**Hand-over after the visit to the forest machine builder**

The customer builds thinning and early-felling harvesters. They want a track-fed harvester head of their own to hang on the crane: it grips a standing tree, fells it, strips the branches and cuts the stem to length. They plan about 60 heads a year. Their contractors lose more by a day's standstill than by the purchase price, so this is a premium product.

**Trees**
- Felling diameter 470 mm. Heaviest tree 1,300 kg.
- Strip stems up to 350 mm, and follow the top down to 60 mm.
- Hold the tree upright for felling, bring it level, and tip the nose another 25 degrees down.

**Pace**
- Pull of at least 18 kN on the stem. Feed speed above 4 m/s in bursts.
- A full-size cut in about 1.5 s. The saw chain must not run faster than 40 m/s.

**Fit to the carrier**
- The boom tip has two cheeks. Bosses for the head's top pin may be welded into them.
- Oil: 190 l/min at 250 bar, with return and leak lines and two separate lines for turning the head.
- Electricity: 24 V DC fused at 15 A, and CAN to the cab computer, which needs stem length and diameter.
- The head must turn without end.
- With rotator, at most 950 kg. Wide open, at most 1,500 mm across and 1,450 mm along the stem, hoses aside.

**Work in the forest**
- Mud, bark, snow and rain, from -30 to +35 °C. Branches strike everything that sticks out.
- The driver changes saw bar and chain at the roadside with hand tools, without opening the saw's housing.
- The stop in the cab must leave no driven motion and no stored pressure in the head.

Choice of processes and suppliers is open.

---

**What a 1,300 kg tree asks**

The tree weighs 12.8 kN. With an 820 kg head the crane pin carries (820 + 1,300) × 9.81 = 20.8 kN at rest. I choose a bought endless rotator rated at 55 kN and 1,800 N m, which leaves a factor of 2.6 for jerks. The other governing cases are the tilt moment with the tree upright, 18 kN of pull along the stem, and one track blocked while the other closes.

**Five stations along 1,305 mm**

From nose to tail come the fixed knife, two front knives, the tracks, one rear knife and the saw. The rear knife holds the butt close to the saw. The front knives must cross under a thin top, so the far one runs 87 mm ahead. The blades are 80 mm wide, which leaves 7 mm between them.

**Tracks that stay square to the stem**

A single pivot for each track is simplest, but the track would turn with its arm: 26° by the time it meets a 400 mm stem and 72° fully closed. I hang each track on a 309 mm inner arm and a 216 mm outer link. It leans 7.5° outward when open and about 11° inward on a 400 mm stem, so its face follows the wood.

One 70/40 cylinder pulls the two inner arms together with π/4 × (70² − 40²) × 25 = 65 kN. I estimate 20 to 27 kN of grip, still to be measured. A tie rod keeps the arms symmetrical. If one track is blocked, it carries an estimated 100 kN; its weakest section, the eye, has 2 × 15 × 20 = 600 mm², hence 167 MPa on average, where S355 yields at 345; the peak at the bore and fatigue are still to be worked out.

**Pull against speed on 190 l/min**

The sprocket has ten teeth at 38.1 mm pitch, so its pitch radius is 61.6 mm. A 200 cm³ orbital motor gives 650 N m, or 10.5 kN a track and 21 kN together. It drives the sprocket directly; a fast motor with a reducer would add another sealed box on the track.

On the pump alone, two such motors turn at 475 rpm and feed at 3.0 m/s. Motors of 150 cm³ would reach 4.0 m/s, but pull only 15.8 kN. I keep the pull and add two 2-litre accumulators. At 4.9 m/s the motors take 309 l/min, so the accumulators supply 2 l/s. Even if all 4 litres were usable, a burst would end after about 2 s.

**Tilting through a slot, not round the outside**

A yoke outside the covers would have to span about 790 mm. Instead two 20 mm legs reach down into a 250 mm slot between hood and far cover, to a pin 255 mm above the stem channel.

A 470 mm stem has its centre 240 mm below the channel. Upright, it asks 1,300 × 9.81 × 0.495 = 6.3 kN m, or about 6.7 with the head's own offset. Two 55/30 cylinders push with 113 kN after 5 % friction on a 68.5 mm lever: 7.7 kN m. Tipped 30° down they pull, and give 3.6 kN m, where a stem balanced at the head asks 3.4. That leaves only 6 %. In neutral the valve floats, so the head follows the falling tree.

**A saw that just clears 470 mm**

The bar pivots 205 mm to the side of the channel's crown and 68 mm above it. The far side of a 470 mm stem is 370 + 235 = 605 mm away; the chain at the bar's nose reaches 618 mm. 

The bar holder swings on bronze bushes round a fixed neck, with the motor centred inside. If the motor swung with the bar, its pressure hoses would flex at every cut. A 19 cm³ motor at 9,500 rpm uses 181 l/min, and its 12-tooth sprocket moves the 0.404 inch chain by 12 × 20.5 = 246 mm a turn: 39 m/s.

**Plates, pins and the one family worth tooling**

At 60 heads a year the frame is laser-cut S355, mostly 12 mm, welded, with its pin holes reamed in line afterwards. Side plates and bulkheads slot into each other with 0.2 mm play a side and locate themselves. Belly, fixed knife, blades, knife slopes and roller guides are 450 HB wear steel, because wood or rollers slide or roll on them.

Main pivots are 35 mm pins in 42CrMo4, turned, induction hardened and ground, in greased phosphor bronze bushes. Where a headed pin clamps a fork, its shank is 0.5 mm short of the grip, so that the nut draws the plates tight.

The spiked track links are different: 88 a head makes 5,280 a year. Spikes, cheeks and back in one piece suit investment casting, followed by drilling and hardening.

**Valves on the head**

With valves on the carrier, some sixteen working lines would have to pass the rotating joint. One drilled manifold with nine cartridge valves sits under the hood, so the swivel passes only pressure, return, leak oil and a slip ring. The cylinders, motors, swivel, accumulators and control module are bought.

The valves sit under cover, but several hoses must run outside. The near track motor's pair leaves through a collar in a thick sleeve and hangs in a loop, because the track moves so far. The far pair crosses the tilt slot and runs out to its track. Branches can reach both, so each hose of the far pair has its own sleeve, 4 mm thick, from between the bulkheads to the motor. Whether the pair still bends freely as the track swings has to be tried.

**Length that survives slipping spikes**

Encoders under both feed motors count track travel, but spikes can slip in soft bark. A sprung star wheel in the spine rolls on the stem and gives a third signal. A pole ring on the far front knife gives the diameter.

**Building and opening it**

The welded frame takes the tank's fittings, the rubber bumper and the measuring wheel first, then tilt link, rotator and hanger, rear knife, arms, tracks, front knives, saw, hydraulics and covers. The hood lifts off alone; its back stays on with the hoses that pass through it. A notch in the saw's back wall opens the way to sprocket and bar clamp.

**Check against the brief**

- Felling 470 mm: met for a round stem that lies against the channel, with 13 mm of chain beyond it.
- Stripping 350 mm and following to 60 mm: met by geometry; tracks and knives close on 400 mm and on 50 mm.
- Tree of 1,300 kg: to be tested. With its centre at the head the tilt has 7.7 against 6.7 kN m upright and 4.6 against 2.8 at the 25° down asked; a centre further along the stem adds its own moment as soon as the tree leans. Upright, 80 mm further out uses up the spare 1.0 kN m, so the lean it can hold must be worked out before release.
- Tilt range: met, upright to 30° nose-down, where 25° is asked.
- Pull 18 kN: not shown on the stem. The sprockets give 21 kN, but what the dry rollers lose under the grip has to be worked out; the spikes' hold in bark is to be tested.
- Above 4 m/s in bursts: to be tested. The motors allow 4.9 m/s for as long as the accumulators last. All 309 l/min then return through a swivel way rated at 190, so either its pressure loss is shown to be bearable or the way must be widened.
- Cut in 1.5 s: to be tested. The swing alone takes 100° / 110°/s = 0.9 s.
- Chain below 40 m/s: to be tested. It runs at 39 m/s at 9,500 rpm, but the full 190 l/min would give 41, so the valve must limit the flow.
- Width and length: met, 1,320 of 1,500 mm and 1,305 of 1,450 mm.
- Mass: 820 kg by design; to be weighed, since hoses and oil must fit in the remaining 130 kg.
- Oil supply: to be tested. The saw motor's 181 l/min and about 5 for its swing make 186 before leakage; feed bursts draw their extra oil from the accumulators.
- Current: met; nine coils at 1.2 A and the chain oil pump at 1 A make 11.8 of the 15 A, and the sensors add 0.4 A at most.
- Boom tip: open until the customer gives the distance between the cheeks; the bosses stand 85 mm apart. Only the two bosses that come with the hanger are welded into the cheeks. A flag keeps the top pin from turning; a stop for it on a cheek would be one more part to weld there, so the flag lies in a slot 10 mm deep in the front boss. That boss is 10 mm longer than the other, and both are 66 mm in diameter.
- Endless turning: met by rotator and swivel.
- Length and diameter to the cab: provided; accuracy to be tested.
- Bar and chain change: to be tested by hand. The notch opens the way to clamp and sprocket, but the tension screw lies ahead of the bar; if a hand key can't reach it there, it must move.
- Stop: missed in one point. Valves spring to neutral and the booster valve dumps the accumulators; to be tested, together with the pressure left in the cylinders and in the gallery behind the inlet's check valve. The rotator's valve is on the carrier, so the customer must say whether the stop shuts it too. The track, knife and saw-swing cylinders can't drain after a stop; before release they need a way to the return, which the driver opens by hand, only once a held tree is down and tracks, knives and saw bar rest where they can't drop. Still to be worked out are a hand valve that keeps their eight lines apart in work, and a place for it within the driver's reach.
- Cold, mud and blows: to be tested. The track rollers run dry on their pins, and the hoses to both tracks are exposed. The rollers' wear is to be calculated, and the S355 still needs a toughness grade for -30 °C.
- Cost: not costed.

The model still lacks two changes due before release: the hand-opened way to the return for the track, knife and saw-swing cylinders, and the toughness grade of the S355.

design.py (build123d, millimetres) builds the pieces and their assembly, and ends with product, the parts list, where each made piece names the folder of its shop programs. Part 1 of 5:

FILE: design.py
import math
from collections import defaultdict
from contextlib import contextmanager
from functools import cache

from build123d import *


# Sizes count from the crown of the stem channel under the rotator: x across (hood side +), y along the stem (nose -), z up.
CROWN_HEIGHT = 649

# Plate thicknesses
HEAVY, STOUT, FRAME, PLATE, WALL, THIN, TANK_SKIN, SKIN = 20, 15, 12, 10, 8, 6, 5, 4
WELD_GAP = 0.5

# Pivots: pins run in bronze bushes that are pressed into welded hubs
PIN, SMALL_PIN, PIN_PLAY, END_PLAY, PIN_NIP = 35, 25, 0.06, 1, 0.5
PIN_ENDS = {PIN: (46, 8, 24, 2, 35), SMALL_PIN: (34, 6, 20, 2.5, 30)}  # head, its height, thread, pitch, thread length
PIN_FLATS, LINK_SPIGOT, KEEPER = {PIN: 41, SMALL_PIN: 30}, 30, (30, 10)  # spanner sizes of the heads
BUSH_SEAT, BUSH_LENGTH, WHEEL_SEAT, BUSH_PRESS = 42, 35, 30, 0.08
SEAT_SPARE, DRILL_CONE = 0.2, 0.3
BUSH_CLOSE = 0.06  # a bush is bored so much over size (E7), and closes to its size when it is pressed in
HUB, KNIFE_TUBE, ARM_TUBE, HUB_BORE, HUB_PLAY = 60, 66, 70, 40, 0.4
HUB_HOLE, KNIFE_HOLE, ARM_HOLE = HUB + HUB_PLAY, KNIFE_TUBE + HUB_PLAY, ARM_TUBE + HUB_PLAY
NIPPLE, NIPPLE_DRILL, NIPPLE_TAP, GREASE_WAY, LOCK_WASHER = 6, 5, 8, 4, 3.4
CLEAR = {6: 6.6, 8: 9, 10: 11, 12: 13.5, 16: 17.5, 20: 22}
SUNK_HEAD, SINK = 26.9, 27.5  # ISO 10642 M12, and its countersink

# Spine and bulkheads; a station is the y of a plate's front face
NOSE_Y, KNIFE_WALL_Y, FRONT_Y, REAR_Y, LOBE_Y, SAW_Y = -544, -300, -195, 228, 385, 450
SPINE_IN, SPINE_TOP, SPINE_FOOT, LAP_Z, LAP_PLAY = 50, 150, -4, 75, 0.2
SPINE_OUT, SPINE_END = SPINE_IN + FRAME, SAW_Y - HEAVY
BELLY_Y, BELLY_SLOPE, BELLY_RADIUS = -485, 12, 30
KEEL_IN, KEEL_BELLY = 18, 34  # ahead of the knife wall the spine is narrow, so that the front knives close on a thin stem
BRIDGE_Z, SLOT_Z, NEAR_WALL_X, FAR_WALL_X = 185, 162, 102, -156
NEAR_FACE = NEAR_WALL_X + WALL
SLOT_FLOOR, SLOT_CORNER, FRONT_SLOT_CORNER = SLOT_Z + 10, 12, 45  # of the tilt slot in knife wall and bulkheads
STAY_Z, ARCH_Y, ARCH_Z = 70, FRONT_Y - 35, 228  # a slot wall's lower edge behind the knife wall
SHELF_Z, HOOD_TOP, COVER_TOP = 330, 604, 590
TANK_FOOT, TANK_RISE = 190, 40  # its floor at the nose, and how far that rises to the knife wall
TANK_LEAN = math.atan2(TANK_RISE, KNIFE_WALL_Y - NOSE_Y)
NOSE_SHOULDER = TANK_FOOT + TANK_SKIN * (1 + math.sin(TANK_LEAN)) * math.tan(TANK_LEAN)  # the floor's front edge is welded to it

# Fixed knife and the brow over it
VEE_SLOPE, VEE_CROWN, VEE_HALF, VEE_RADIUS = 21, -4, 185, 40
VEE_POINT_Y, VEE_END_Y, EDGE_ANGLE, EDGE_LAND = -638, -574, 30, 1
BUMPER_BOLTS = [(-127, 112), (127, 112)]
BUMPER, BUMPER_SLEEVE, BUMPER_TOP = 20, 20, 181

# Tilt: (y, z) of the pivot and of the cylinders' top pin
TILT_PIVOT, TILT_TOP_PIN = (0, 255), (-44, 709)
TILT_CRANK, TILT_CRANK_ANGLE, TILT_RANGE = 120, 49, (-30, 90)
TILT_EAR, FOOT_PIN_HEAD = 33, 5
LEG_IN, TILT_COLLAR, DIMPLE = 78, 37, (10.5, 1.5)
LEG_OUT, EAR_OUT = LEG_IN + HEAVY, SPINE_OUT + PLATE
TILT_HUB, TOP_PIN_HALF = 2 * (LEG_IN - END_PLAY), LEG_OUT - 4
LEG_TOP, LEG_BACK, BARREL, BARREL_FOOT = 1140, 50, 2 * LEG_IN, 990
ROTATOR, ROTATOR_SPIGOT, ROTATOR_HOUSING, ROTATOR_SHAFT = 196, 120, 75, 60
ROTATOR_FOOT = LEG_TOP + STOUT
ROTATOR_CIRCLE, ROTATOR_BOLT_ANGLES = 87, (45, 57, 123, 135, 225, 237, 303, 315)
SWIVEL_CIRCLE, SWIVEL_Z = 56, BARREL_FOOT - STOUT
LEG_BOLTS, PAD_ANGLE, PAD_HEIGHT = [(-18, 1030), (-18, 1112)], 54, 86

# Hanger
CRANE_ANGLE, SWAY_Z, SWING_Z, HEAD_TOP = 36, 1327, 1581, 1287
EYE, EYE_END, EYE_LENGTH, TOP_EYE, BOOM_BOSS, HANGER_BAR = 76, 66, 143, 84, 29, (75, 60)
SADDLE_LAND, CRANE_CAP, FLAG_FLATS = 5, (60, 10), 28
FLAG, FLAG_SLOT = (56, 48), 10  # the crane pin's flag, and the depth of its slot in the front boss
TURN_PORTS, MAIN_PORTS, CABLE_PORT, LEAK_PORT = [(-51, 1272), (51, 1272)], [(-20, 1249), (20, 1249)], (0, 1275), (52, 1246)

# Track linkage, near side: (x, z) of the frame pivots, (u, w) on the track from its outer pin
LINK_PIVOT, ARM_PIVOT = (449, 121), (326, 280)
LINK_LENGTH, LINK_ANGLE, TRACK_LEAN = 216, -39, 7.5
INNER_PIN = (-162, 34)
ARM_RANGE, CLAMP_CRANK, CLAMP_OFFSET = 72, 133, 12
TIE_CRANK, TIE_ANGLES, TIE_EYE, TIE_ROD = 100, (-72, 144), 36, 56
LUG_Y, LUG_SPAN, REAR_LUG_Y = -172, 169, 100
LONG_HUB = REAR_Y - FRONT_Y - FRAME - 2 * END_PLAY
MID_HUB = LUG_SPAN - 2 * FRAME - 2 * END_PLAY
SHORT_HUB = 84
ARM_PLATE_Y, CLAMP_SPAN, LINK_PLATE_YS, ARM_TIE_Y = -128, 107, (-94, 178), 135
TIE_SPAN = 2 * PLATE + HEAVY + 2 * END_PLAY

# Track unit
TRACK_TOP, TRACK_GAP, TRACK_NOSE_Y, TRACK_TAIL_Y = -55, 220, -263, 190
TRACK_DECK = TRACK_TOP + STOUT
TRACK_MID, TRACK_FLOOR = TRACK_TOP - TRACK_GAP / 2, TRACK_TOP - TRACK_GAP
TRACK_U, TRACK_EDGE, SPROCKET_Y = -110, -186, 88
PITCH, TEETH, LINKS, GUIDE_RADIUS = 38.1, 10, 22, 300
CENTRES = 223.54  # closes the loop of 22 links
IDLER_Y = SPROCKET_Y - CENTRES
PITCH_RADIUS = PITCH / 2 / math.sin(math.pi / TEETH)
ROLLER, CHAIN_PIN, ROW, LINK_WIDTH, CHEEK, LINK_END = 25.4, 12, 41, 40.6, 7, 11
LINK_ROOF, LINK_BACK, LINK_LENGTH_OVER, SPIKE, SPIKE_HEIGHT, SPIKE_GAP = 14, 20, 60, 22, 13, 34
SIDE_PLATE, RIM_WIDTH = 5, 20
CORE, CORE_WALL, CORE_Y = (80, 80), 8, -35
MOTOR_BOLTS, MOTOR_NECK, MOTOR_SHAFT, MOTOR_FLANGE, KEY = 100, 80, 32, 19, (10, 8, 45)
SPROCKET_HUB, SPROCKET_LENGTH, SPROCKET_TIP = 64, 50, 140
IDLER_TUBE, IDLER_BORE, IDLER_LENGTH, IDLER_SLIDE = 66, 46, 196, 8
IDLER_BEARING, WHEEL_BEARING = (25, 52, 23), (25, 52, 15)  # sealed 22205 and 6205
BEARING_SEAT = IDLER_BEARING[1] - 0.02  # N7
SENSOR_BOLTS, GUARD_BOLTS = 64, [(side * 70, y) for side in (-1, 1) for y in (-15, 125)]
ENCODER_LEAD, LEAD_HOLE = (-88, -35, 30), 14  # (u, y) where it rises in the core
MOTOR_PORTS, MOTOR_PORT_FACE, MOTOR_PORT_HEIGHT = (-17, 17), 60, 101
TENSION_LUG_Y, TENSION_COLLAR, TENSION_HEIGHT, SHAFT_MAGNET = IDLER_Y + 34, (44, 16), 10, (6, 3)

# Knives, drawn for the near side from their pivots. The far front knife runs ahead of the near one, so that they cross under a thin stem.
# A blade's runs are lengths or (angle, radius); edge and back give the y of its two sides where each run begins and ends.
KNIFE_PIVOT, REAR_KNIFE_PIVOT = (267, 102), (385, -155)
KNIFE_RANGE, REAR_KNIFE_RANGE = 111, 129
KNIFE_HUB = KNIFE_WALL_Y - NOSE_Y - FRAME - 2 * END_PLAY
HEEL, BLADE_WIDTH, NEAR_EDGE, FAR_EDGE = (36, -163), 80, -383, -470
NEAR_BLADE = dict(start=HEEL, heading=0, edge=[NEAR_EDGE] * 8, back=[NEAR_EDGE + BLADE_WIDTH] * 8, runs=[100, (-75, 145), 15, (-29, 215), 80, (42, 110), 15])
FAR_BLADE = dict(start=HEEL, heading=0, edge=[FAR_EDGE] * 8, back=[FAR_EDGE + BLADE_WIDTH] * 8, runs=[116, (-91, 148), 15, (-23, 280), 116, (22, 110), 15])
REAR_BLADE = dict(start=(49, -98), heading=-55, edge=[250, 251, 251, 255, 269, 274], back=[371, 342, 330, 331, 336, 338], runs=[70, (-30, 420), 60, (-30, 110), 15])
REAR_RIB = (50, 24, 6)  # its height where the arm ends, after the first bend, and at its tip
REAR_TOE = (32, 4)  # how far the crank runs on along the blade's inner side, and its height there
# Behind its edge a front knife is a hollow wedge, whose height is given for each facet of its slope
NEAR_WEDGE, FAR_WEDGE = (96, 102, 105, 105, 103, 99, 92), (132, 118, 106, 96, 86, 74, 60, 44)
WEDGE_FACET, WEDGE_FOOT, WEDGE_RIM, FRONT_ARM, BACK_ARM = 15, 26, 7, 21, BLADE_WIDTH - FRAME
ARM_EYE, APRON_ANGLE, WEB_ANGLE = 44, 25, 213
KNIFE_CRANK, KNIFE_CRANK_ANGLE, KNIFE_ANCHOR = 88, 233, (242, 450)
ANCHOR_BOX, ANCHOR_WALL, ANCHOR_Z, ANCHOR_EYE = (40, 80), 8, 444, 25
KNIFE_TIE_CRANKS, KNIFE_TIE_ANGLES, KNIFE_TIE_Y, KNIFE_TIE_EYE = (90, 88), (-58, 151), -502, 31  # both blades lie on a stem of any size
REAR_CRANK, REAR_CRANK_ANGLE, REAR_ANCHOR = 100, 283, (88, 116)
FORK_SPAN, KNIFE_FORK_Y = 68, FAR_EDGE + BACK_ARM
REAR_FORK_Y = 262
ANCHOR_SPAN = REAR_FORK_Y + FORK_SPAN - REAR_Y
SENSOR_RADIUS, MAGNET_RING = 41, (96, 10)

# Measuring wheel in the spine: (y, z) of its arm's pivot and of its axle
WHEEL_PIVOT, WHEEL_AXLE, WHEEL, WHEEL_TEETH, WHEEL_LIFT = (-50, 50), (140, 35), 160, 34, 14
WHEEL_TOOTH, WHEEL_HOLES, WHEEL_HOLE, WHEEL_HOLE_RADIUS, WHEEL_SHIM = 9, 20, 11, 57, 2
WHEEL_GAP = STOUT + 2 * WHEEL_SHIM
WHEEL_HUB, WHEEL_HUB_BORE, WHEEL_HUB_LENGTH = 44, 28, 2 * (SPINE_IN - END_PLAY)
SPRING, SPRING_WIRE, SPRING_COILS, SPRING_FITTED, SPRING_FREE, SPRING_Y, SPRING_Z = 44, 6, 8, 100, 122, 25, 78
SPRING_BRIDGE_Z, SPRING_BOLTS = SPRING_Z + SPRING_FITTED + THIN, (SPRING_Y - 18, SPRING_Y + 18)

# Saw
SAW_PIVOT, SAW_PARK, SAW_RANGE, SAW_BACK_Y = (205, 68), 176, 100, 562
SAW_CRANK, SAW_CRANK_ANGLE, SAW_ANCHOR = 90, 45, (-120, 200)
SAW_JOURNAL, SAW_SEAT, SAW_RING, SAW_RING_LENGTH, SAW_MOTOR_CIRCLE = 95, 100, 125, 42, 62
SAW_BUSH, SAW_FLANGE, HOLDER_RADIUS = 18, 2, 72
SAW_FACE = SAW_Y + FRAME
SAW_RING_Y = SAW_FACE + SAW_FLANGE
BAR_Y, BAR, BAR_REACH, BAR_BOLTS = 530, 6, 580, (76, 110)  # 22 inch bar
BAR_DOG, DOG, DOG_PEG, DOG_TRAVEL, CATCHER = (95, 20), 16, 8, 7, (-15, 70)  # along the bar from the sprocket, and toward the cutting run
DOG_ROOM = 1.5  # under the bar and under its clamp, which squeezes it on a pad of rolled plate
SAW_WHEEL, NOSE_WHEEL, SAW_CHAIN_DEPTH = 36, 30, 8  # radii under a 0.404 inch chain
SAW_POSTS = [(-450, 5), (-450, 170), (170, 228), (285, 8)]
SAW_BOLTS = [(-125, 25), (-125, 115), (40, 30), (40, 88)]
SAW_SWITCH_RADIUS, SAW_SWITCH_LAG, TAIL_Y, FOOT_Z = 96, 10, 672, 130
SAW_PIN, SAW_THREAD, SAW_SPIGOT, SAW_KEEPER, SAW_OILER, OIL_HOLE = 20, (16, 1.5, 25), 16, 20, (76, 60, 17), (93, -15)

# Hydraulic cylinders, whose strokes end the joints' ranges: bore, barrel, rod, closed length, stroke, pin, eye radius, eye width, neck, gland
CYLINDER_BASE, PISTON = 10, 22
TILT_CYLINDER = (55, 65, 30, 342, 208, PIN, 28, 30, 36, 35)
CLAMP_CYLINDER = (70, 80, 40, 495, 314, PIN, 29, CLAMP_SPAN - 2 * FRAME - 2 * END_PLAY, 42, 60)
FRONT_KNIFE_CYLINDER = (55, 65, 28, 274, 146, SMALL_PIN, 22, FORK_SPAN - 2 * FRAME - 2 * END_PLAY, 28, 38)
REAR_KNIFE_CYLINDER = (50, 60, 28, 307, 181, *FRONT_KNIFE_CYLINDER[5:])
SAW_CYLINDER = (32, 40, 18, 263, 132, SAW_PIN, 17, 20, 26, 40)

# Valves and booster
MANIFOLD, MANIFOLD_AT = (80, 416, 145), (165, 2)
VALVES = "front knives", "tracks", "near feed", "saw motor", "rear knife", "saw swing", "tilt", "booster", "far feed"
ELBOWED, REDUCED = ("tracks", "tilt", "booster", "far feed"), ("front knives", "tracks", "rear knife", "saw swing")
VALVE_PITCH, VALVE_THREAD, VALVE_SEAT, VALVE_DEPTH = 44, 36, (38.5, 3), 132
VALVE_STEPS, VALVE_LEAD, VALVE_LAND = [(34, 40), (32, 70), (30, 100), (28, VALVE_DEPTH)], 30, (3, 9)  # bores and where they end; angle of the cones; a seal's place past each step
FITTING, STUD, NUT_SEAT, ELBOW_REACHES, ELBOW_LEG, DRAIN_REACH = 40, 24, 12, (78, 46), 40, 26
GALLERY, GALLERIES, PORT_DEPTHS = 22, [(-22, 60), (-20, 120)], (30, 90)  # x and depth of return and pressure; depths of A and B
PORT_THREAD, MAIN_THREAD, SOCKET_THREAD, NUT_THREAD, LEAK_THREAD = 22, 27, 18, 30, 16
MANIFOLD_BOLTS = [(24, k * VALVE_PITCH) for k in (-3.5, -1.5, 1.5, 3.5)]
ACCUMULATOR, ACCUMULATOR_LENGTH, ACCUMULATOR_X, ACCUMULATOR_ZS, ACCUMULATOR_Y = 110, 370, -226, (397, 523), -268
CRADLE_YS = (-180, -15)
SAFETY_BLOCK, SAFETY_Y, SAFETY_BOLTS = (90, 44, 170), 213, (435, 485)
MODULE_AT, MODULE_BOLTS = (-254, 470), [(y, z) for y in (-32, 32) for z in (-78, 78)]
PUMP_AT = (270, -235)
HOOD_LUG_X, HOOD_LUG_YS, RAIL_X = 436, (-140, 70), (420, 471)

# Covers: each facet is the outer plane through three points; those in "open" only bound the others
TANK = dict(inside=(200, -400, 350), skin=TANK_SKIN, open={"wall"}, planes={
    "wall": [(NEAR_FACE, 0, 0), (NEAR_FACE, 1, 0), (NEAR_FACE, 0, 1)],
    "front": [(0, NOSE_Y, 0), (1, NOSE_Y, 0), (0, NOSE_Y, 1)],
    "slope": [(0, NOSE_Y, 258), (1, NOSE_Y, 258), (0, -382, 550)],
    "top": [(0, -382, 550), (1, -382, 550), (0, KNIFE_WALL_Y, 608)],
    "back": [(0, KNIFE_WALL_Y, 0), (1, KNIFE_WALL_Y, 0), (0, KNIFE_WALL_Y, 1)],
    "floor": [(0, NOSE_Y, TANK_FOOT), (1, NOSE_Y, TANK_FOOT), (0, KNIFE_WALL_Y, TANK_FOOT + TANK_RISE)],
    "side": [(286, NOSE_Y, 0), (286, NOSE_Y, 1), (438, KNIFE_WALL_Y, 0)],
    "shoulder": [(387, -382, 550), (350, KNIFE_WALL_Y, 608), (438, KNIFE_WALL_Y, 470)],
    "undercut": [(312, -502, 197), (438, KNIFE_WALL_Y, 308), (416, KNIFE_WALL_Y, 230)]})
HOOD_Y, HOOD_HEM, HOOD_BACK_Y = KNIFE_WALL_Y + 2, 203, 292
HOOD = dict(inside=(250, 0, 400), skin=SKIN, open={"wall", "front", "hem"}, planes={
    "wall": [(NEAR_FACE + 1, 0, 0), (NEAR_FACE + 1, 1, 0), (NEAR_FACE + 1, 0, 1)],
    "front": [(0, HOOD_Y, 0), (1, HOOD_Y, 0), (0, HOOD_Y, 1)],
    "hem": [(0, 0, HOOD_HEM), (1, 0, HOOD_HEM), (0, 1, HOOD_HEM)],
    "top": [(0, 0, HOOD_TOP), (1, 0, HOOD_TOP), (0, 1, HOOD_TOP)],
    "shoulder": [(352, 0, HOOD_TOP), (352, 1, HOOD_TOP), (415, 0, 560)],
    "flank": [(415, 0, 560), (415, 1, 560), (482, 0, 368)],
    "skirt": [(482, 0, 368), (482, 1, 368), (455, 0, HOOD_HEM)],
    "cheek": [(438, HOOD_Y, 0), (438, HOOD_Y, 1), (482, -272, 0)],
    "corner": [(482, 105, 368), (415, 232, 560), (410, 288, 372)],
    "nape": [(0, 226, HOOD_TOP), (1, 226, HOOD_TOP), (0, HOOD_BACK_Y, 380)],
    "back": [(0, HOOD_BACK_Y, 0), (1, HOOD_BACK_Y, 0), (0, HOOD_BACK_Y, 1)]})
COVER_Y, COVER_SLOPE_Z, COVER_RIDGE_Y, COVER_BACK_Y, COVER_OUT, COVER_HEM = -425, 458, -340, 246, -308, 420
FILLER_AT, FILLER_THREAD, DRAIN_AT, DRAIN_BOSS = (272, -409, 500), 36, (240, -490, 199), 36
PICKUP, PICKUP_WALL, PICKUP_RISE, PICKUP_BEND, PICKUP_RUN = 25, 2, 10, (110, 50), 120
COLLAR_AT, COLLAR_HOLE, COLLAR_RIM, HOSE_GATE = (436, 216, 413), (140, 78), 9, (308, 378, 452)
BAR_HOLES, COVER_BAR, COVER_CUP = (45, 120), (140, 24), (42, 17)
WALL_WINDOW, WALL_SCREW = (-342, 256, 72), (-356, 367)  # hand hole and blanking screw in the far wall
LOBE_BOLTS, LOBE_HOLE, LOBE_SCREW = [(-406, -114), (-370, -202)], (-288, -112, 24), (-236, 22)
STRIP_BOLTS, TANK_RIB, RIB_BOSS = [(42, 50), (114, -36)], (440, HOOD_Y - SKIN, 216), (26, 16)


# ---------------------------------------------------------------- sketching aids

def polar(length, angle, start=(0, 0)):
    return start[0] + length * math.cos(math.radians(angle)), start[1] + length * math.sin(math.radians(angle))


def bearing_to(a, b):
    return math.degrees(math.atan2(b[1] - a[1], b[0] - a[0]))


def flipped(points):
    """The other half of a symmetric outline."""
    return [(-p[0], *p[1:]) for p in reversed(points)]


def face_of(edges):
    face = Face(Wire(edges))
    return face if face.normal_at().Z > 0 else -face


def outline(corners):
    """A polygon whose corners are (x, y) or (x, y, radius)."""
    spots, ends, edges = [Vector(c[0], c[1]) for c in corners], [], []
    for k, (corner, here) in enumerate(zip(corners, spots)):
        if len(corner) < 3:
            ends.append((here, here))
            continue
        back, on = (spots[k - 1] - here).normalized(), (spots[(k + 1) % len(spots)] - here).normalized()
        half = math.radians(back.get_angle(on)) / 2
        reach, sag = corner[2] / math.tan(half), corner[2] / math.sin(half) - corner[2]
        ends.append((here + back * reach, here + on * reach))
        edges.append(Edge.make_three_point_arc(ends[-1][0], here + (back + on).normalized() * sag, ends[-1][1]))
    return face_of(edges + [Edge.make_line(a[1], b[0]) for a, b in zip(ends, ends[1:] + ends[:1])])


def lobed(circles):
    """The outline of a band laid anticlockwise round circles (x, y, radius); a negative radius is a hollow, 0 a corner."""
    runs, edges = [], []
    for (x0, y0, r0), (x1, y1, r1) in zip(circles, circles[1:] + circles[:1]):
        out = bearing_to((x0, y0), (x1, y1)) - math.degrees(math.acos((r0 - r1) / math.hypot(x1 - x0, y1 - y0)))
        runs.append(out)
        edges.append(Edge.make_line(polar(r0, out, (x0, y0)), polar(r1, out, (x1, y1))))
    for k, (x, y, r) in enumerate(circles):
        if r:
            turn = (runs[k] - runs[k - 1]) % 360 - 360 * (r < 0)
            edges.append(Edge.make_three_point_arc(*(polar(r, runs[k - 1] + turn * f, (x, y)) for f in (0, 0.5, 1))))
    return face_of(edges)


def pierced(face, *holes):
    """A sketch of the face less its holes: (x, y, diameter), or a face."""
    with BuildSketch() as sketch:
        add(face)
        for hole in holes:
            if isinstance(hole, tuple):
                with Locations(hole[:2]):
                    Circle(hole[2] / 2, mode=Mode.SUBTRACT)
            else:
                add(hole, mode=Mode.SUBTRACT)
    return sketch.sketch


def panel(x0, x1, y0, y1, radius=0):
    return outline([(x, y, radius)[:3 if radius else 2] for x, y in ((x0, y0), (x1, y0), (x1, y1), (x0, y1))])


def disc(diameter, x=0, y=0):
    return Face(Wire(Edge.make_circle(diameter / 2, Plane((x, y, 0)))))


def slot(a, b, width):
    return lobed([(*a, width / 2), (*b, width / 2)])


def square(side, x=0, y=0):
    return [(x + i * side / 2, y + j * side / 2) for i in (-1, 1) for j in (-1, 1)]


def half_section(points):
    """(radius, z) points, to be revolved about Z."""
    return Plane.XZ * outline(points)


def ring_section(bore, outside, length, c=0.5):
    i, o = bore / 2, outside / 2
    return half_section([(i + c, 0), (o - c, 0), (o, c), (o, length - c), (o - c, length), (i + c, length), (i, length - c), (i, c)])


def hexagon(flats):
    return outline([polar(flats / math.sqrt(3), 60 * k) for k in range(6)])


def band(points, thickness, radius):
    """The section of a folded strip: one face runs through the points, and the metal lies to its left."""
    spots = [Vector(*p) for p in points]
    lefts = [Vector(0, 0, 1).cross(b - a).normalized() for a, b in zip(spots, spots[1:])]
    near, far = [points[0]], [tuple(spots[0] + lefts[0] * thickness)[:2]]
    for here, a, b in zip(spots[1:], lefts, lefts[1:]):
        radii = (radius + thickness, radius) if a.cross(b).Z > 0 else (radius, radius + thickness)
        near.append((here.X, here.Y, radii[0]))
        far.append((*tuple(here + (a + b) * (thickness / (1 + a.dot(b))))[:2], radii[1]))
    return outline(near + [points[-1], tuple(spots[-1] + lefts[-1] * thickness)[:2]] + far[::-1])


# ---------------------------------------------------------------- folded sheet

def clipped(points, origin, normal):
    """What is left of a flat polygon behind a plane."""
    kept = []
    for a, b in zip(points, points[1:] + points[:1]):
        p, q = (a - origin).dot(normal), (b - origin).dot(normal)
        if p < 1e-6:
            kept.append(a)
        if min(p, q) < -1e-6 and max(p, q) > 1e-6:
            kept.append(a + (b - a) * (p / (p - q)))
    return kept


def facet(points, inside):
    """A facet's given points, and its outward normal."""
    spots = [Vector(*p) for p in points]
    normal = (spots[1] - spots[0]).cross(spots[2] - spots[0]).normalized()
    return spots, normal if normal.dot(spots[0] - Vector(*inside)) > 0 else -normal


def cover_facet(cover, name):
    """One facet of a cover, trimmed by all its other planes."""
    planes = {}
    for key, points in cover["planes"].items():
        spots, normal = facet(points, cover["inside"])
        planes[key] = spots[0] - normal * (0 if key in cover["open"] else cover["skin"]), normal
    origin, normal = planes.pop(name)
    corners = [Plane(origin, z_dir=normal).from_local_coords(p) for p in square(4000)]
    corners[2:] = corners[:1:-1]
    for plane in planes.values():
        corners = clipped(corners, *plane)
    return corners, normal


def on_cover(cover, name, near):
    """The plane of a facet's outer skin, with its origin at the point nearest to the given one and its x level."""
    spots, normal = facet(cover["planes"][name], cover["inside"])
    return Plane(Vector(*near) - normal * (Vector(*near) - spots[0]).dot(normal), Vector(0, 0, 1).cross(normal), normal)


def cover_x(cover, name, y, z, depth=0):
    """Where a facet lies across the stem, at that depth under its outer skin."""
    plane = on_cover(cover, name, (0, 0, 0))
    return (plane.origin.dot(plane.z_dir) - depth - plane.z_dir.Y * y - plane.z_dir.Z * z) / plane.z_dir.X


def folded(facets, thickness, radius):
    """Sheet bent through a row of facets, each sharing an edge with the next."""
    flats, folds = [list(corners) for corners, _ in facets], []
    for k, ((one, n1), (two, n2)) in enumerate(zip(facets, facets[1:])):
        start = next(p for p in one if any((p - q).length < 1e-3 for q in two))
        line, angle = n1.cross(n2).normalized(), n1.get_angle(n2)
        setback = radius * math.tan(math.radians(angle / 2))
        ons = line.cross(n1), n2.cross(line)
        for j, on in zip((k, k + 1), ons):
            flats[j] = clipped(flats[j], start - on * setback, on)
        folds.append((start, line, angle, setback, ons, n1))
    with BuildPart() as sheet:
        for corners, (_, normal) in zip(flats, facets):
            extrude(Face(Wire.make_polygon(corners)), thickness, dir=normal)
        for k, (start, line, angle, setback, ons, normal) in enumerate(folds):
            spans = [[(p - start).dot(line) for p in flats[j] if abs((p - start).dot(on) + setback) < 1e-3] for j, on in zip((k, k + 1), ons)]
            a, b = (start - ons[0] * setback + line * s for s in (max(map(min, spans)), min(map(max, spans))))
            section = Face(Wire.make_polygon([a, b, b + normal * thickness, a + normal * thickness]))
            revolve(section, Axis(a - normal * radius, line), angle)
    return sheet.part


def cover_sheet(cover, *names):
    return folded([cover_facet(cover, name) for name in names], cover["skin"], 2 * cover["skin"])


# ---------------------------------------------------------------- rolled blades

def blade_stations(blade, count=7):
    """For each run of a blade, stations along the face that meets the stem: place, heading, z of the edge, z of the back."""
    at, heading, stretches = blade["start"], blade["heading"], []
    for j, run in enumerate(blade["runs"]):
        stations, steps = [], count - 1 if isinstance(run, tuple) else 1
        for f in (k / steps for k in range(steps + 1)):
            turn = run[0] * f if isinstance(run, tuple) else 0
            chord = 2 * run[1] * abs(math.sin(math.radians(turn / 2))) if isinstance(run, tuple) else run * f
            zs = [-ys[j] - (ys[j + 1] - ys[j]) * f for ys in (blade["edge"], blade["back"])]
            stations.append((polar(chord, heading + turn / 2, at), heading + turn, *zs))
        at, heading = stations[-1][:2]
        stretches.append(stations)
    return stretches


BEVEL = (FRAME - EDGE_LAND) / math.tan(math.radians(EDGE_ANGLE))


def rolled_blade(blade):
    with BuildPart() as part:
        for stations in blade_stations(blade):
            section = lambda edge, back: ((0, back), (0, edge), (EDGE_LAND, edge), (FRAME, edge - BEVEL), (FRAME, back))
            loft([Face(Wire.make_polygon([(*polar(out, heading + 90, place), z) for out, z in section(edge, back)])) for place, heading, edge, back in stations], clean=False)
    return part.part


def blade_seat(blade, run, count=2, gap=0):
    """Points along one run of a blade's outer face."""
    return [polar(FRAME + gap, heading + 90, place) for place, heading, *_ in blade_stations(blade, count)[run]]


def meeting(one, other):
    """Where two lines cross, each given by the bearing of its normal and its distance from the origin."""
    (a, p), (b, q) = one, other
    return polar((q - p * math.cos(math.radians(b - a))) / math.sin(math.radians(b - a)), a + 90, polar(p, a))


def wedge_sides(blade, heights):
    """Lines that touch a blade's outer face, one to each facet, moved out by the heights."""
    face = [Vector(*p) for run in range(5) for p in blade_seat(blade, run, 60)]
    normals = [90 - WEDGE_FACET * k for k in range(len(heights))]
    return [(normal, max(p.dot(Vector(*polar(1, normal))) for p in face) + high) for normal, high in zip(normals, heights)]


def wedge_crest(blade, heights, rim=0):
    """The corners of the wedge's upper edge, from the apron outward."""
    sides = [(APRON_ANGLE, ARM_EYE + WALL), *wedge_sides(blade, [high + rim for high in heights])]
    corners = [meeting(*pair) for pair in zip(sides, sides[1:])]
    return [*corners, polar(50, sides[-1][0] - 90, corners[-1])]


def wedge_foot(blade, heights):
    """The corners of its lower edge, and the point where it runs out on the blade."""
    straight = blade_seat(blade, 4)
    normal = bearing_to(*straight) + 90
    sides = [(APRON_ANGLE, ARM_EYE + WALL), *wedge_sides(blade, [0] * len(heights)), (normal, Vector(*straight[0]).dot(Vector(*polar(1, normal))))]
    return [meeting(*pair) for pair in zip(sides, sides[1:])], polar(70, normal - 90, straight[0])


# ---------------------------------------------------------------- places that follow from the sizes

TILT_FOOT_PIN = polar(TILT_CRANK, TILT_CRANK_ANGLE, TILT_PIVOT)
OUTER_PIN = polar(LINK_LENGTH, LINK_ANGLE, LINK_PIVOT)
ARM_PIN = polar(math.hypot(*INNER_PIN), bearing_to((0, 0), INNER_PIN) + TRACK_LEAN, OUTER_PIN)
ARM_LENGTH, ARM_ANGLE = math.dist(ARM_PIVOT, ARM_PIN), bearing_to(ARM_PIVOT, ARM_PIN)
CLAMP_PIN = polar(CLAMP_CRANK, ARM_ANGLE + CLAMP_OFFSET, ARM_PIVOT)
CLAMP_Y = ARM_PLATE_Y + CLAMP_SPAN / 2
KNIFE_ROD_PIN = polar(KNIFE_CRANK, KNIFE_CRANK_ANGLE, KNIFE_PIVOT)
REAR_ROD_PIN = polar(REAR_CRANK, REAR_CRANK_ANGLE, REAR_KNIFE_PIVOT)
SAW_ROD_PIN = polar(SAW_CRANK, SAW_CRANK_ANGLE, SAW_PIVOT)


def far(point):
    return (-point[0], *point[1:])


# Pins of the tie rods that make two arms swing alike: the near lever points down, the far one up
ARM_TIE = polar(TIE_CRANK, TIE_ANGLES[0], ARM_PIVOT), far(polar(TIE_CRANK, TIE_ANGLES[1], ARM_PIVOT))
KNIFE_TIE = polar(KNIFE_TIE_CRANKS[0], KNIFE_TIE_ANGLES[0], KNIFE_PIVOT), far(polar(KNIFE_TIE_CRANKS[1], KNIFE_TIE_ANGLES[1], KNIFE_PIVOT))


def vee_top(x):
    """Height of the fixed knife's upper face."""
    return VEE_CROWN + PLATE / math.cos(math.radians(VEE_SLOPE)) - abs(x) * math.tan(math.radians(VEE_SLOPE))


def belly_top(x):
    return PLATE / math.cos(math.radians(BELLY_SLOPE)) - abs(x) * math.tan(math.radians(BELLY_SLOPE))


BULGE_ANGLE = math.asin(CENTRES / 2 / (GUIDE_RADIUS - PITCH_RADIUS))
GUIDE_CENTRE = (GUIDE_RADIUS - PITCH_RADIUS) * math.cos(BULGE_ANGLE), -CENTRES / 2


def chain_line(s):
    """The point at s along the pitch line, from the sprocket's axis: round the sprocket, the slack run, the idler, the guides."""
    wrap = PITCH_RADIUS * (math.pi - BULGE_ANGLE)
    if s < wrap:
        return polar(PITCH_RADIUS, math.degrees((wrap - s) / PITCH_RADIUS))
    if s < wrap + CENTRES:
        return PITCH_RADIUS, wrap - s
    if s < 2 * wrap + CENTRES:
        return polar(PITCH_RADIUS, math.degrees((wrap + CENTRES - s) / PITCH_RADIUS), (0, -CENTRES))
    return polar(GUIDE_RADIUS, 180 + math.degrees(BULGE_ANGLE - (s - 2 * wrap - CENTRES) / GUIDE_RADIUS), GUIDE_CENTRE)


@cache
def chain_pins():
    """The pins, one pitch apart."""
    runs = [0]
    for _ in range(LINKS - 1):
        s = runs[-1] + PITCH
        for _ in range(6):
            s += PITCH - math.dist(chain_line(runs[-1]), chain_line(s))
        runs.append(s)
    return [chain_line(s) for s in runs]


def chain_link(k, w=0):
    """The place of the link from pin k to the next: x along it, y outward, z along the pins."""
    a, b = chain_pins()[k], chain_pins()[(k + 1) % LINKS]
    return Pos((a[0] + b[0]) / 2, (a[1] + b[1]) / 2, w) * Rot(0, 0, bearing_to(a, b))


# ---------------------------------------------------------------- frame

def lap_slots(foot):
    """The middle of a bulkhead's lower edge, from the far side to the near: two slots that cross the spine's side plates."""
    half = [(SPINE_IN - LAP_PLAY, foot), (SPINE_IN - LAP_PLAY, LAP_Z), (SPINE_OUT + LAP_PLAY, LAP_Z), (SPINE_OUT + LAP_PLAY, foot)]
    return flipped(half) + half


def make_belly():
    """The stem slides on it, below the spine's side plates, and the measuring wheel looks through its slot."""
    lean = PLATE * math.sin(math.radians(BELLY_SLOPE))
    edge = lambda half: (half - lean, (lean - half) * math.tan(math.radians(BELLY_SLOPE)))
    wall = [polar(reach, 90 - BELLY_SLOPE, polar(12, -BELLY_SLOPE)) for reach in (-5, 20)]
    with BuildPart() as part:
        for half, y in ((SPINE_IN, KNIFE_WALL_Y), (KEEL_BELLY, BELLY_Y)):
            extrude(band([far(edge(half)), (0, 0), edge(half)], PLATE, BELLY_RADIUS), SPINE_END - y)
        extrude(Plane.XY.offset(SPINE_END - WHEEL_AXLE[0]) * outline(wall + flipped(wall)), WHEEL / 2, both=True, mode=Mode.SUBTRACT)
    return part.part


def tilt_ear():
    """The ear of the tilt cylinders' pin, from its back round to the hollow that their barrels dip into"""
    hollow = 22
    return [(102, 322, 38), (*TILT_FOOT_PIN, TILT_EAR), (*polar(TILT_EAR + hollow + 0.5, 212, TILT_FOOT_PIN), -hollow), (*TILT_PIVOT, 38)]


def spine_blank():
    lap = lambda y: [(y + FRAME + LAP_PLAY, SPINE_TOP), (y + FRAME + LAP_PLAY, LAP_Z), (y - LAP_PLAY, LAP_Z), (y - LAP_PLAY, SPINE_TOP)]
    front = KNIFE_WALL_Y + FRAME
    window = panel(CLAMP_Y - 44, CLAMP_Y + 44, 102, 224, 30)
    holes = [(*TILT_PIVOT, HUB_HOLE), (*TILT_FOOT_PIN, PIN), *[(y, SPRING_BRIDGE_Z + HEAVY / 2, CLEAR[10]) for y in SPRING_BOLTS]]
    with BuildPart() as part:
        with BuildSketch() as shape:
            add(outline([(front, SPINE_FOOT), (SPINE_END, SPINE_FOOT), (SPINE_END, SPINE_TOP), *lap(REAR_Y), *lap(FRONT_Y), (front, SPINE_TOP)]))
            add(lobed([(-168, SPINE_TOP, 0), (190, SPINE_TOP, 0), (178, 192, -38), *tilt_ear(), (-112, 222, 40)]))
        extrude(pierced(shape.sketch, window, *holes), FRAME)
    return part.part


def spine_side(outer):
    """The screw of the wheel arm's pin is sunk in the outer face, which lies at this z."""
    with BuildPart() as part:
        add(spine_blank())
        with Locations(Plane((*WHEEL_PIVOT, outer), z_dir=(0, 0, 1 if outer else -1))):
            CounterSinkHole(CLEAR[12] / 2, SINK / 2, counter_sink_angle=90)
    return part.part


def make_spine_side():
    return spine_side(FRAME)


def make_far_spine_side():
    return spine_side(0)


def make_ear_doubler():
    """Welded all round on the outside of an ear"""
    with BuildPart() as part:
        extrude(pierced(lobed([(70, 250, 30), *tilt_ear()]), (*TILT_PIVOT, HUB_HOLE), (*TILT_FOOT_PIN, PIN)), PLATE)
    return part.part


def make_keel():
    """Stands on the belly and on the fixed knife, between the front knives"""
    nose, low, high = NOSE_Y + FRAME, vee_top(KEEL_IN), belly_top(KEEL_IN)
    with BuildPart() as part:
        extrude(outline([(KNIFE_WALL_Y, high), (KNIFE_WALL_Y, SPINE_TOP - 10), (-400, SPINE_TOP - 10, 20), (-455, 45, 20), (nose, 45), (nose, low), (BELLY_Y, low), (BELLY_Y, high)]), FRAME)
    return part.part


def make_deck():
    """Closes the spine into a box"""
    with BuildPart() as part:
        extrude(panel(-SPINE_IN, SPINE_IN, 0, SPINE_END - REAR_Y - FRAME), WALL)
    return part.part


def make_tail_plate():
    """The saw housing is bolted to it"""
    foot = -12
    shape = outline([(-150, foot, 15), (-SPINE_IN, foot, 30), (0, 0, BELLY_RADIUS), (SPINE_IN, foot, 30), (92, foot, 8), (92, SPINE_TOP, 15), (-150, SPINE_TOP, 15)])
    with BuildPart() as part:
        extrude(pierced(shape, SAW_OILER, *[(*p, 16) for p in SAW_BOLTS]), HEAVY)
    return part.part


def make_nose_plate():
    foot = VEE_HALF + 2
    shape = outline([(-foot, vee_top(foot)), (0, vee_top(0)), (foot, vee_top(foot)), (318, 104, 34), (300, 140), (298, NOSE_SHOULDER), (NEAR_WALL_X, NOSE_SHOULDER), (NEAR_WALL_X, SLOT_Z),
                     (FAR_WALL_X + WALL, SLOT_Z), (FAR_WALL_X + WALL, 208), (-317, 208, 8), (-312, 135, 8), (-298, 126), (-300, 74, 25)])
    with BuildPart() as part:
        extrude(pierced(shape, (*KNIFE_PIVOT, PIN), (*far(KNIFE_PIVOT), PIN), *[(*p, CLEAR[12]) for p in BUMPER_BOLTS]), FRAME)
    return part.part


def vee_flank(side):
    """The plane of a flank of the fixed knife's underside."""
    return Plane(Pos(0, 0, VEE_CROWN) * Rot(0, side * VEE_SLOPE, 0))


VEE_REACH = VEE_HALF / math.cos(math.radians(VEE_SLOPE))


def fixed_knife_blank():
    corners = [(0, VEE_POINT_Y), (VEE_REACH, VEE_END_Y), (VEE_REACH, -520), (SPINE_OUT, BELLY_Y), (0, BELLY_Y)]
    flanks = [([vee_flank(side).from_local_coords((side * x, y)) for x, y in corners], vee_flank(side).z_dir) for side in (-1, 1)]
    return folded(flanks, PLATE, VEE_RADIUS)


def vee_bevel(side):
    """The plane of a flank's bevel, with its origin at the middle of the cutting edge and its y up the slope."""
    flank = vee_flank(side)
    point, end = (flank.from_local_coords((x, y, EDGE_LAND)) for x, y in ((0, VEE_POINT_Y), (side * VEE_REACH, VEE_END_Y)))
    return Plane(Plane((point + end) / 2, (end - point) * side, flank.z_dir).location * Rot(EDGE_ANGLE, 0, 0))


def make_fixed_knife():
    with BuildPart() as part:
        add(fixed_knife_blank())
        for side in (-1, 1):
            extrude(vee_bevel(side) * panel(-VEE_REACH, VEE_REACH, -5, 40), PLATE, mode=Mode.SUBTRACT)
    return part.part


def make_brow():
    """Sheds branches over the fixed knife."""
    top, point, end = (142, NOSE_Y, 92), (16, -604, 3.3), (180, NOSE_Y, vee_top(180))
    inside = (0, 0, 0)
    with BuildPart() as part:
        add(folded([facet([far(top), far(point), far(end)], inside), facet([far(top), top, point, far(point)], inside), facet([top, point, end], inside)], SKIN, 2 * SKIN))
    return part.part


DIAMETER_SENSOR = far(polar(SENSOR_RADIUS, 90, KNIFE_PIVOT))


def slot_floor():
    """A bulkhead's upper edge under the two walls; between them it dips, for the tilt link to lie in."""
    inner = FAR_WALL_X + WALL
    return [(NEAR_FACE, BRIDGE_Z), (NEAR_WALL_X, BRIDGE_Z), (NEAR_WALL_X, SLOT_FLOOR, SLOT_CORNER), (inner, SLOT_FLOOR, SLOT_CORNER), (inner, BRIDGE_Z), (FAR_WALL_X, BRIDGE_Z)]


def make_knife_wall():
    """Carries the rear ends of the knife pins, and on its horn the box of the knife cylinder's anchor"""
    x, z = KNIFE_PIVOT
    lobe = [(x + 20, z - 52, 40), (x + 55, z + 20, 40)]
    notch = [(-240, 64, 15), (-185, 64, 25), (-150, 14, 20)]
    foot = [(-SPINE_OUT, belly_top(SPINE_OUT)), (0, belly_top(0), BELLY_RADIUS + PLATE), (SPINE_OUT, belly_top(SPINE_OUT))]
    top, out = ANCHOR_Z + ANCHOR_BOX[1] / 2 + 12, -KNIFE_ANCHOR[0] - 36
    shape = outline([*foot, *lobe, (x + 20, 255, 20), (NEAR_FACE, 255), *slot_floor(), (FAR_WALL_X, top), (out, top, 32), (out, 200, 60), *flipped(lobe), *notch])
    with BuildPart() as part:
        extrude(pierced(shape, (x, z, PIN), (-x, z, PIN), (*far(KNIFE_ANCHOR), 46), (*DIAMETER_SENSOR, 12), (185, 160, 60)), FRAME)
    return part.part


def bulkhead_horn():
    """The near end of a bulkhead, from the outer link's pivot up to the rail under the hood."""
    return [(LINK_PIVOT[0] + 76, LINK_PIVOT[1] - 34, 38), (415, 205, 30), (415, SHELF_Z)]


def bulkhead_top(floor):
    return [(NEAR_FACE, SHELF_Z), *floor, (FAR_WALL_X, 290), (-280, SHELF_Z, 60), (-ARM_PIVOT[0] - 42, SHELF_Z, 40), *flipped(bulkhead_horn()[:2])]


def bulkhead_holes():
    window = outline([(185, 85, 25), (395, 125, 25), (315, 222, 25), (185, 240, 25)])  # on the near side only, where the slot leaves room
    return [*[(*p, PIN) for p in (LINK_PIVOT, ARM_PIVOT, far(LINK_PIVOT), far(ARM_PIVOT))], window]


def make_front_bulkhead():
    """It bears most of the tracks' grip, so its slot has wide corners, which pass under the walls"""
    floor = [(x, SLOT_FLOOR, FRONT_SLOT_CORNER) for x in (NEAR_FACE, FAR_WALL_X)]
    with BuildPart() as part:
        extrude(pierced(outline([*lap_slots(20), *bulkhead_horn(), *bulkhead_top(floor)]), *bulkhead_holes()), FRAME)
    return part.part


def knife_lobe():
    """The lobe that carries the rear knife, from its outer side round to the arch over the stem."""
    return [(-505, -125, 120), (-432, -246, 62), (-326, -250, 62), (-232, -60, 200), (-142, 8, 80)]


def make_rear_bulkhead():
    with BuildPart() as part:
        shape = outline([*lap_slots(20), *bulkhead_horn(), *bulkhead_top(slot_floor()), *knife_lobe()])
        extrude(pierced(shape, *bulkhead_holes(), (*far(REAR_KNIFE_PIVOT), PIN), (*far(REAR_ANCHOR), SMALL_PIN), LOBE_HOLE, *[(*p, 10) for p in (*LOBE_BOLTS, LOBE_SCREW)]), FRAME)
    return part.part


def make_pin_plate():
    """Bolted on the lobe, it holds the rear knife's pin by its flats."""
    (x, z), flats, head = far(REAR_KNIFE_PIVOT), PIN_FLATS[PIN] / 2 + WELD_GAP, PIN_ENDS[PIN][0] / 2 + 1
    shape = lobed([(*LOBE_BOLTS[0], 18), (x - 6, z, 32), (*LOBE_BOLTS[1], 18), (x + 6, z, 32)])
    with BuildPart() as part:
        extrude(pierced(shape, panel(x - flats, x + flats, z - head, z + head, 10), *[(*p, CLEAR[10]) for p in LOBE_BOLTS]), TANK_SKIN)
    return part.part


LOBE_BACK = [(-SPINE_OUT, SPINE_TOP), (-300, SPINE_TOP), (-458, -100)]


def make_lobe_plate():
    """The nut of the rear knife's anchor pin goes in through its second hole"""
    root, shoulder, knee = LOBE_BACK
    shape = outline([root, (*shoulder, 40), (*knee, 80), (-440, -258, 50), (-352, -268, 30), (-282, -135, 60), (-200, -52, 120), (-SPINE_OUT, SPINE_FOOT)])
    with BuildPart() as part:
        extrude(pierced(shape, (*far(REAR_KNIFE_PIVOT), PIN), (*far(REAR_ANCHOR), 40)), FRAME)
    return part.part


def make_lobe_web():
    """Boxes the lobe plate to the rear bulkhead, against the thrust on the rear knife; the cylinder's hoses pass through it"""
    root, shoulder, knee = LOBE_BACK
    with BuildPart() as part:
        extrude(band([root, shoulder, polar(265, bearing_to(shoulder, knee), shoulder)], WALL, 4 * WALL), LOBE_Y - REAR_Y - FRAME)
        middle = LOBE_Y - REAR_FORK_Y - FORK_SPAN / 2
        extrude(Plane.XZ.offset(-SPINE_TOP) * slot((-235, middle), (-150, middle), 36), WALL, mode=Mode.SUBTRACT)
    return part.part


def wall_window():
    """The arms' tie rod and the hoses cross the tilt slot through it"""
    return outline([(ARM_TIE_Y, 205, 10), (REAR_Y - 6, 205, 10), (REAR_Y - 6, SHELF_Z, 10), (195, SHELF_Z, 10), (185, 366, 10), (ARM_TIE_Y, 366, 10)])


def wall_foot():
    """A slot wall reaches down behind the knife wall and stays it, then arches over the front bulkhead's corner and the clamp cylinder and round the tilt pin"""
    (y, z), room, back = TILT_PIVOT, 34, KNIFE_WALL_Y + FRAME + LAP_PLAY
    stay = [(back, BRIDGE_Z), (back, STAY_Z), (back + WALL, STAY_Z)]
    return [*stay, (ARCH_Y, ARCH_Z, 40), (y - room, ARCH_Z, 10), (y - room, z + room, 30), (y + room, z + room, 30), (y + room, BRIDGE_Z)]


def make_near_wall():
    notch = [(HOOD_BACK_Y, 345, 10), (MAINS_Y - 20, 345, 20), (MAINS_Y - 20, 445, 20), (273, 445, 6)]  # for the two main hoses
    shape = outline([(NOSE_Y + FRAME, BRIDGE_Z), *wall_foot(), (HOOD_BACK_Y, BRIDGE_Z, 10), *notch, (226, HOOD_TOP, 10), (KNIFE_WALL_Y - 5, HOOD_TOP, 10),
                     (-382, 550, 10), (NOSE_Y, 258, 10), (NOSE_Y, NOSE_SHOULDER), (NOSE_Y + FRAME, NOSE_SHOULDER)])
    module = [(MODULE_AT[0] + y, MODULE_AT[1] + z, 6) for y, z in MODULE_BOLTS]
    with BuildPart() as part:
        extrude(pierced(shape, wall_window(), *module), WALL)
    return part.part


def make_far_wall():
    shape = outline([(NOSE_Y + FRAME, BRIDGE_Z + 12), (KNIFE_WALL_Y - 40, BRIDGE_Z), *wall_foot(), (REAR_Y + FRAME, BRIDGE_Z), (REAR_Y + FRAME, COVER_TOP - 5, 10), (COVER_RIDGE_Y + 3, COVER_TOP - 5, 10),
                     (COVER_Y + 5, COVER_SLOPE_Z - 2, 10), (COVER_Y + 5, 283), (NOSE_Y + FRAME, 218)])
    with BuildPart() as part:
        extrude(pierced(shape, wall_window(), WALL_WINDOW, (*WALL_SCREW, 10), (*TILT_FOOT_PIN, 50), *[(SAFETY_Y, z, 8) for z in SAFETY_BOLTS]), WALL)
    return part.part


def make_wing():
    """Roofs the far knife's hub."""
    with BuildPart() as part:
        extrude(outline([(0, 0), (158, 0, 6), (150, 134, 6), (0, 134)]), TANK_SKIN)
    return part.part


def make_shelf():
    """Carries the manifold, and reaches out as a rail that the hood's knee bears on"""
    (x, y), (inner, outer) = MANIFOLD_AT, RAIL_X
    front, back, edge = KNIFE_WALL_Y + FRAME, REAR_Y + FRAME, x + MANIFOLD[0] / 2 + 4
    holes = [(x + i, y + j, 10) for i, j in MANIFOLD_BOLTS] + [(PUMP_AT[0], PUMP_AT[1] + j, 8) for j in (-32, 32)] + [(HOOD_LUG_X, j, CLEAR[10]) for j in HOOD_LUG_YS]
    shape = outline([(NEAR_FACE, front), (300, front, 8), (300, FRONT_Y - 6, 8), (outer, FRONT_Y - 6, 8), (outer, 100, 30), (inner - 2, back, 8), (NEAR_FACE, back)])
    window = outline([(edge, FRONT_Y + 20, 10), (inner, FRONT_Y + 20, 20), (inner, 95, 30), (inner - 45, REAR_Y - 6, 10), (edge, REAR_Y - 6, 10)])
    with BuildPart() as part:
        extrude(pierced(shape, window, *holes), PLATE)
    return part.part

def make_cover_bar():
    """Tapped bar that a cover is bolted to"""
    length, width = COVER_BAR
    with BuildPart() as part:
        extrude(pierced(outline([(0, -width / 2), (length, -width / 2, 6), (length, width / 2, 6), (0, width / 2)]), *[(x, 0, 10) for x in BAR_HOLES]), FRAME)
    return part.part


def make_front_cover_bar():
    """The same, but wider, and notched round the way of the knife cylinder's anchor pin"""
    length, width = COVER_BAR
    x, z = KNIFE_ANCHOR[0] + FAR_WALL_X, cover_bolts()[0][0][2] - KNIFE_ANCHOR[1]
    with BuildPart() as part:
        extrude(pierced(outline([(0, -width / 2), (length, -width / 2, 6), (length, width, 6), (0, width)]), (x, z, 38), *[(x, 0, 10) for x in BAR_HOLES]), FRAME)
    return part.part


def make_anchor_box():
    """Welded along the far wall and to the knife wall's horn, it takes the twist of the knife cylinder's anchor"""
    with BuildPart() as part:
        with BuildSketch():
            RectangleRounded(*ANCHOR_BOX, 2 * ANCHOR_WALL)
            RectangleRounded(ANCHOR_BOX[0] - 2 * ANCHOR_WALL, ANCHOR_BOX[1] - 2 * ANCHOR_WALL, ANCHOR_WALL, mode=Mode.SUBTRACT)
        extrude(amount=KNIFE_WALL_Y - KNIFE_FORK_Y)
    return part.part


def make_anchor_lug():
    """A cheek of that anchor, hollowed for the barrel's shoulder and coped round the corners of the box"""
    reach, middle, half = KNIFE_ANCHOR[0] + FAR_WALL_X - ANCHOR_BOX[0], ANCHOR_Z - KNIFE_ANCHOR[1], ANCHOR_BOX[1] / 2
    top, foot, back = middle + half, middle - half, -reach - ANCHOR_WALL
    shape = lobed([(0, 0, ANCHOR_EYE), (back, top, 0), (back, foot, 0), (11 - reach, foot, 0), (-22, -34, -12)])
    with BuildPart() as part:
        extrude(pierced(shape, panel(-reach - ANCHOR_BOX[0], -reach, foot, top, 2 * ANCHOR_WALL), (0, 0, SMALL_PIN)), FRAME)
    return part.part


def make_rear_anchor_lug():
    """Rear cheek of the rear knife cylinder's anchor, on the spine"""
    reach = REAR_ANCHOR[0] - SPINE_OUT
    with BuildPart() as part:
        extrude(pierced(lobed([(0, 0, ANCHOR_EYE), (-reach, 25, 0), (-reach, -46, 0)]), (0, 0, SMALL_PIN)), FRAME)
    return part.part


def make_anchor_boss():
    with BuildPart() as part:
        revolve(ring_section(SMALL_PIN, 45, ANCHOR_SPAN - FORK_SPAN))
    return part.part


def make_bumper():
    """In the felling position the tilt link's legs settle on it as the cylinders reach the end of their stroke."""
    shape = outline([(-148, 90, 6), (148, 90, 6), (148, 135, 6), (100, 150), (100, BUMPER_TOP, 6), (-128, BUMPER_TOP, 6), (-148, 150, 6)])
    with BuildPart() as part:
        extrude(pierced(shape, *[(*p, BUMPER_SLEEVE) for p in BUMPER_BOLTS]), BUMPER)
    return part.part


def make_bumper_sleeve():
    """Lets the bolt clamp on steel"""
    with BuildPart() as part:
        revolve(ring_section(CLEAR[12], BUMPER_SLEEVE, BUMPER))
    return part.part


def make_bumper_bar():
    """Tapped backing bar"""
    with BuildPart() as part:
        extrude(pierced(slot(*BUMPER_BOLTS, 40), *[(*p, 12) for p in BUMPER_BOLTS]), STOUT)
    return part.part


# ---------------------------------------------------------------- chain oil tank, hood and far cover

def make_tank_top():
    with BuildPart() as part:
        add(cover_sheet(TANK, "front", "slope", "top"))
        extrude(on_cover(TANK, "slope", FILLER_AT) * disc(48.4), -TANK_SKIN, mode=Mode.SUBTRACT)
    return part.part


def make_tank_side():
    with BuildPart() as part:
        add(cover_sheet(TANK, "shoulder", "side", "undercut"))
    return part.part


def make_tank_back():
    with BuildPart() as part:
        add(cover_sheet(TANK, "back", "floor"))
        extrude(on_cover(TANK, "floor", DRAIN_AT) * disc(DRAIN_BOSS + HUB_PLAY), -TANK_SKIN, mode=Mode.SUBTRACT)
    return part.part


def make_tank_rib():
    """Carries the tank's back down past its undercut, as a shield for the hood's front edge."""
    x, y, z = TANK_RIB
    high, low = ((cover_x(TANK, "undercut", y - TANK_SKIN, level), level) for level in (296, 234))
    with BuildPart() as part:
        extrude(outline([high, low, (low[0], z, 4), (x, z, 8), (x, high[1])]), TANK_SKIN)
    return part.part


def make_rib_boss():
    """The hoses under the tank are tied up to it."""
    with BuildPart() as part:
        revolve(ring_section(10, *RIB_BOSS, 2))
    return part.part


def make_filler_neck():
    with BuildPart() as part:
        revolve(half_section([(FILLER_THREAD / 2, -12), (23.5, -12), (24, -11.5), (24, 0), (34, 0), (34, 5), (33, 6), (FILLER_THREAD / 2, 6)]))
    return part.part


def make_drain_boss():
    """Stands above the tank's floor, so that dirt settles round it"""
    i, o = PORT_THREAD / 2, DRAIN_BOSS / 2
    with BuildPart() as part:
        revolve(half_section([(i, -16), (o + 2, -16), (o + 3, -15), (o + 3, -TANK_SKIN), (o, -TANK_SKIN), (o, 0), (o - 0.5, 0.5), (i, 0.5)]))
    return part.part


def make_pickup():
    """Leads from the drain boss to the corner of floor and back, which lies under oil both with the head level and upright."""
    angle, radius = PICKUP_BEND
    knee = [polar(radius, 180 - angle * f, (radius, PICKUP_RISE)) for f in (0, 0.5, 1)]
    with BuildPart() as part:
        with BuildLine(Plane.YZ) as path:
            Line((0, 0), knee[0])
            ThreePointArc(*knee)
            Line(knee[2], polar(PICKUP_RUN, 90 - angle, knee[2]))
        sweep(pierced(disc(PICKUP), (0, 0, PICKUP - 2 * PICKUP_WALL)), path.line)
    return part.part


def make_cover_cup():
    with BuildPart() as part:
        revolve(ring_section(CLEAR[10], *COVER_CUP, 1))
    return part.part


def hood_bolts():
    """The cover bars under the hood: a point at the wall on the outer skin, and the way out."""
    nape = on_cover(HOOD, "nape", (NEAR_FACE, 245, 545))
    return [((NEAR_FACE, -250, HOOD_TOP), (0, 0, 1)), ((NEAR_FACE, 210, HOOD_TOP), (0, 0, 1)), ((NEAR_FACE, HOOD_BACK_Y, 250), (0, 1, 0)), (tuple(nape.origin), tuple(nape.z_dir))]


def cover_bolts():
    return [((FAR_WALL_X, COVER_Y, 432), (0, -1, 0)), ((FAR_WALL_X, -318, COVER_TOP), (0, 0, 1)), ((FAR_WALL_X, 205, COVER_TOP), (0, 0, 1))]


def bolt_holes(bars, side):
    return [Plane((x + side * reach, y, z), z_dir=out) * disc(CLEAR[10]) for (x, y, z), out in bars for reach in BAR_HOLES]


def make_hood_shell():
    with BuildPart() as part:
        add(cover_sheet(HOOD, "top", "shoulder", "flank", "skirt"))
        extrude(bolt_holes(hood_bolts()[:2], 1), -SKIN, mode=Mode.SUBTRACT)
    return part.part


def make_hood_cheek():
    with BuildPart() as part:
        add(cover_sheet(HOOD, "cheek"))
    return part.part


def make_hood_lug():
    """Welded inside the skirt and bolted to the shelf's rail from below"""
    reach = cover_x(HOOD, "skirt", 0, SHELF_Z + PLATE, SKIN) - HOOD_LUG_X
    with BuildPart() as part:
        extrude(pierced(outline([(-15, -20, 6), (reach, -20), (reach, 20), (-15, 20, 6)]), (0, 0, 10)), FRAME)
    return part.part


def collar_oval(rim=0):
    high, wide = COLLAR_HOLE
    return slot((0, (wide - high) / 2), (0, (high - wide) / 2), wide + 2 * rim)


def collar_plane():
    return on_cover(HOOD, "corner", COLLAR_AT)


def make_hood_corner():
    plane = collar_plane()
    spots = [plane.to_local_coords(p) for p in cover_facet(HOOD, "corner")[0]]
    corners = [(p.X, p.Y, 12) for p, after in zip(spots, spots[1:] + spots[:1]) if (p - after).length > 12]
    with BuildPart() as part:
        extrude(pierced(outline(corners), collar_oval()), -SKIN)
    return part.part


def make_hood_back():
    """The hoses to the saw and the rear knife leave through its gate"""
    left, right, top = HOSE_GATE
    nape = on_cover(HOOD, "nape", (left, HOOD_BACK_Y - 20, top))
    edge = [tuple(nape.origin + nape.z_dir * s)[1:] for s in (20, -20)]
    with BuildPart() as part:
        add(cover_sheet(HOOD, "nape", "back"))
        extrude(Plane.YZ.offset(left) * outline([*edge, (edge[1][0], HOOD_HEM), (HOOD_BACK_Y + 20, HOOD_HEM)]), right - left, mode=Mode.SUBTRACT)
        for hole in bolt_holes(hood_bolts()[2:], 1):
            extrude(hole, -SKIN, mode=Mode.SUBTRACT)
    return part.part


def make_hose_collar():
    with BuildPart() as part:
        extrude(pierced(collar_oval(COLLAR_RIM), collar_oval()), PLATE)
    return part.part


def cover_line():
    """(y, z) of the far cover's outer skin."""
    return [(COVER_BACK_Y, COVER_HEM), (COVER_BACK_Y, COVER_TOP), (COVER_RIDGE_Y, COVER_TOP), (COVER_Y, COVER_SLOPE_Z), (COVER_Y, 284)]
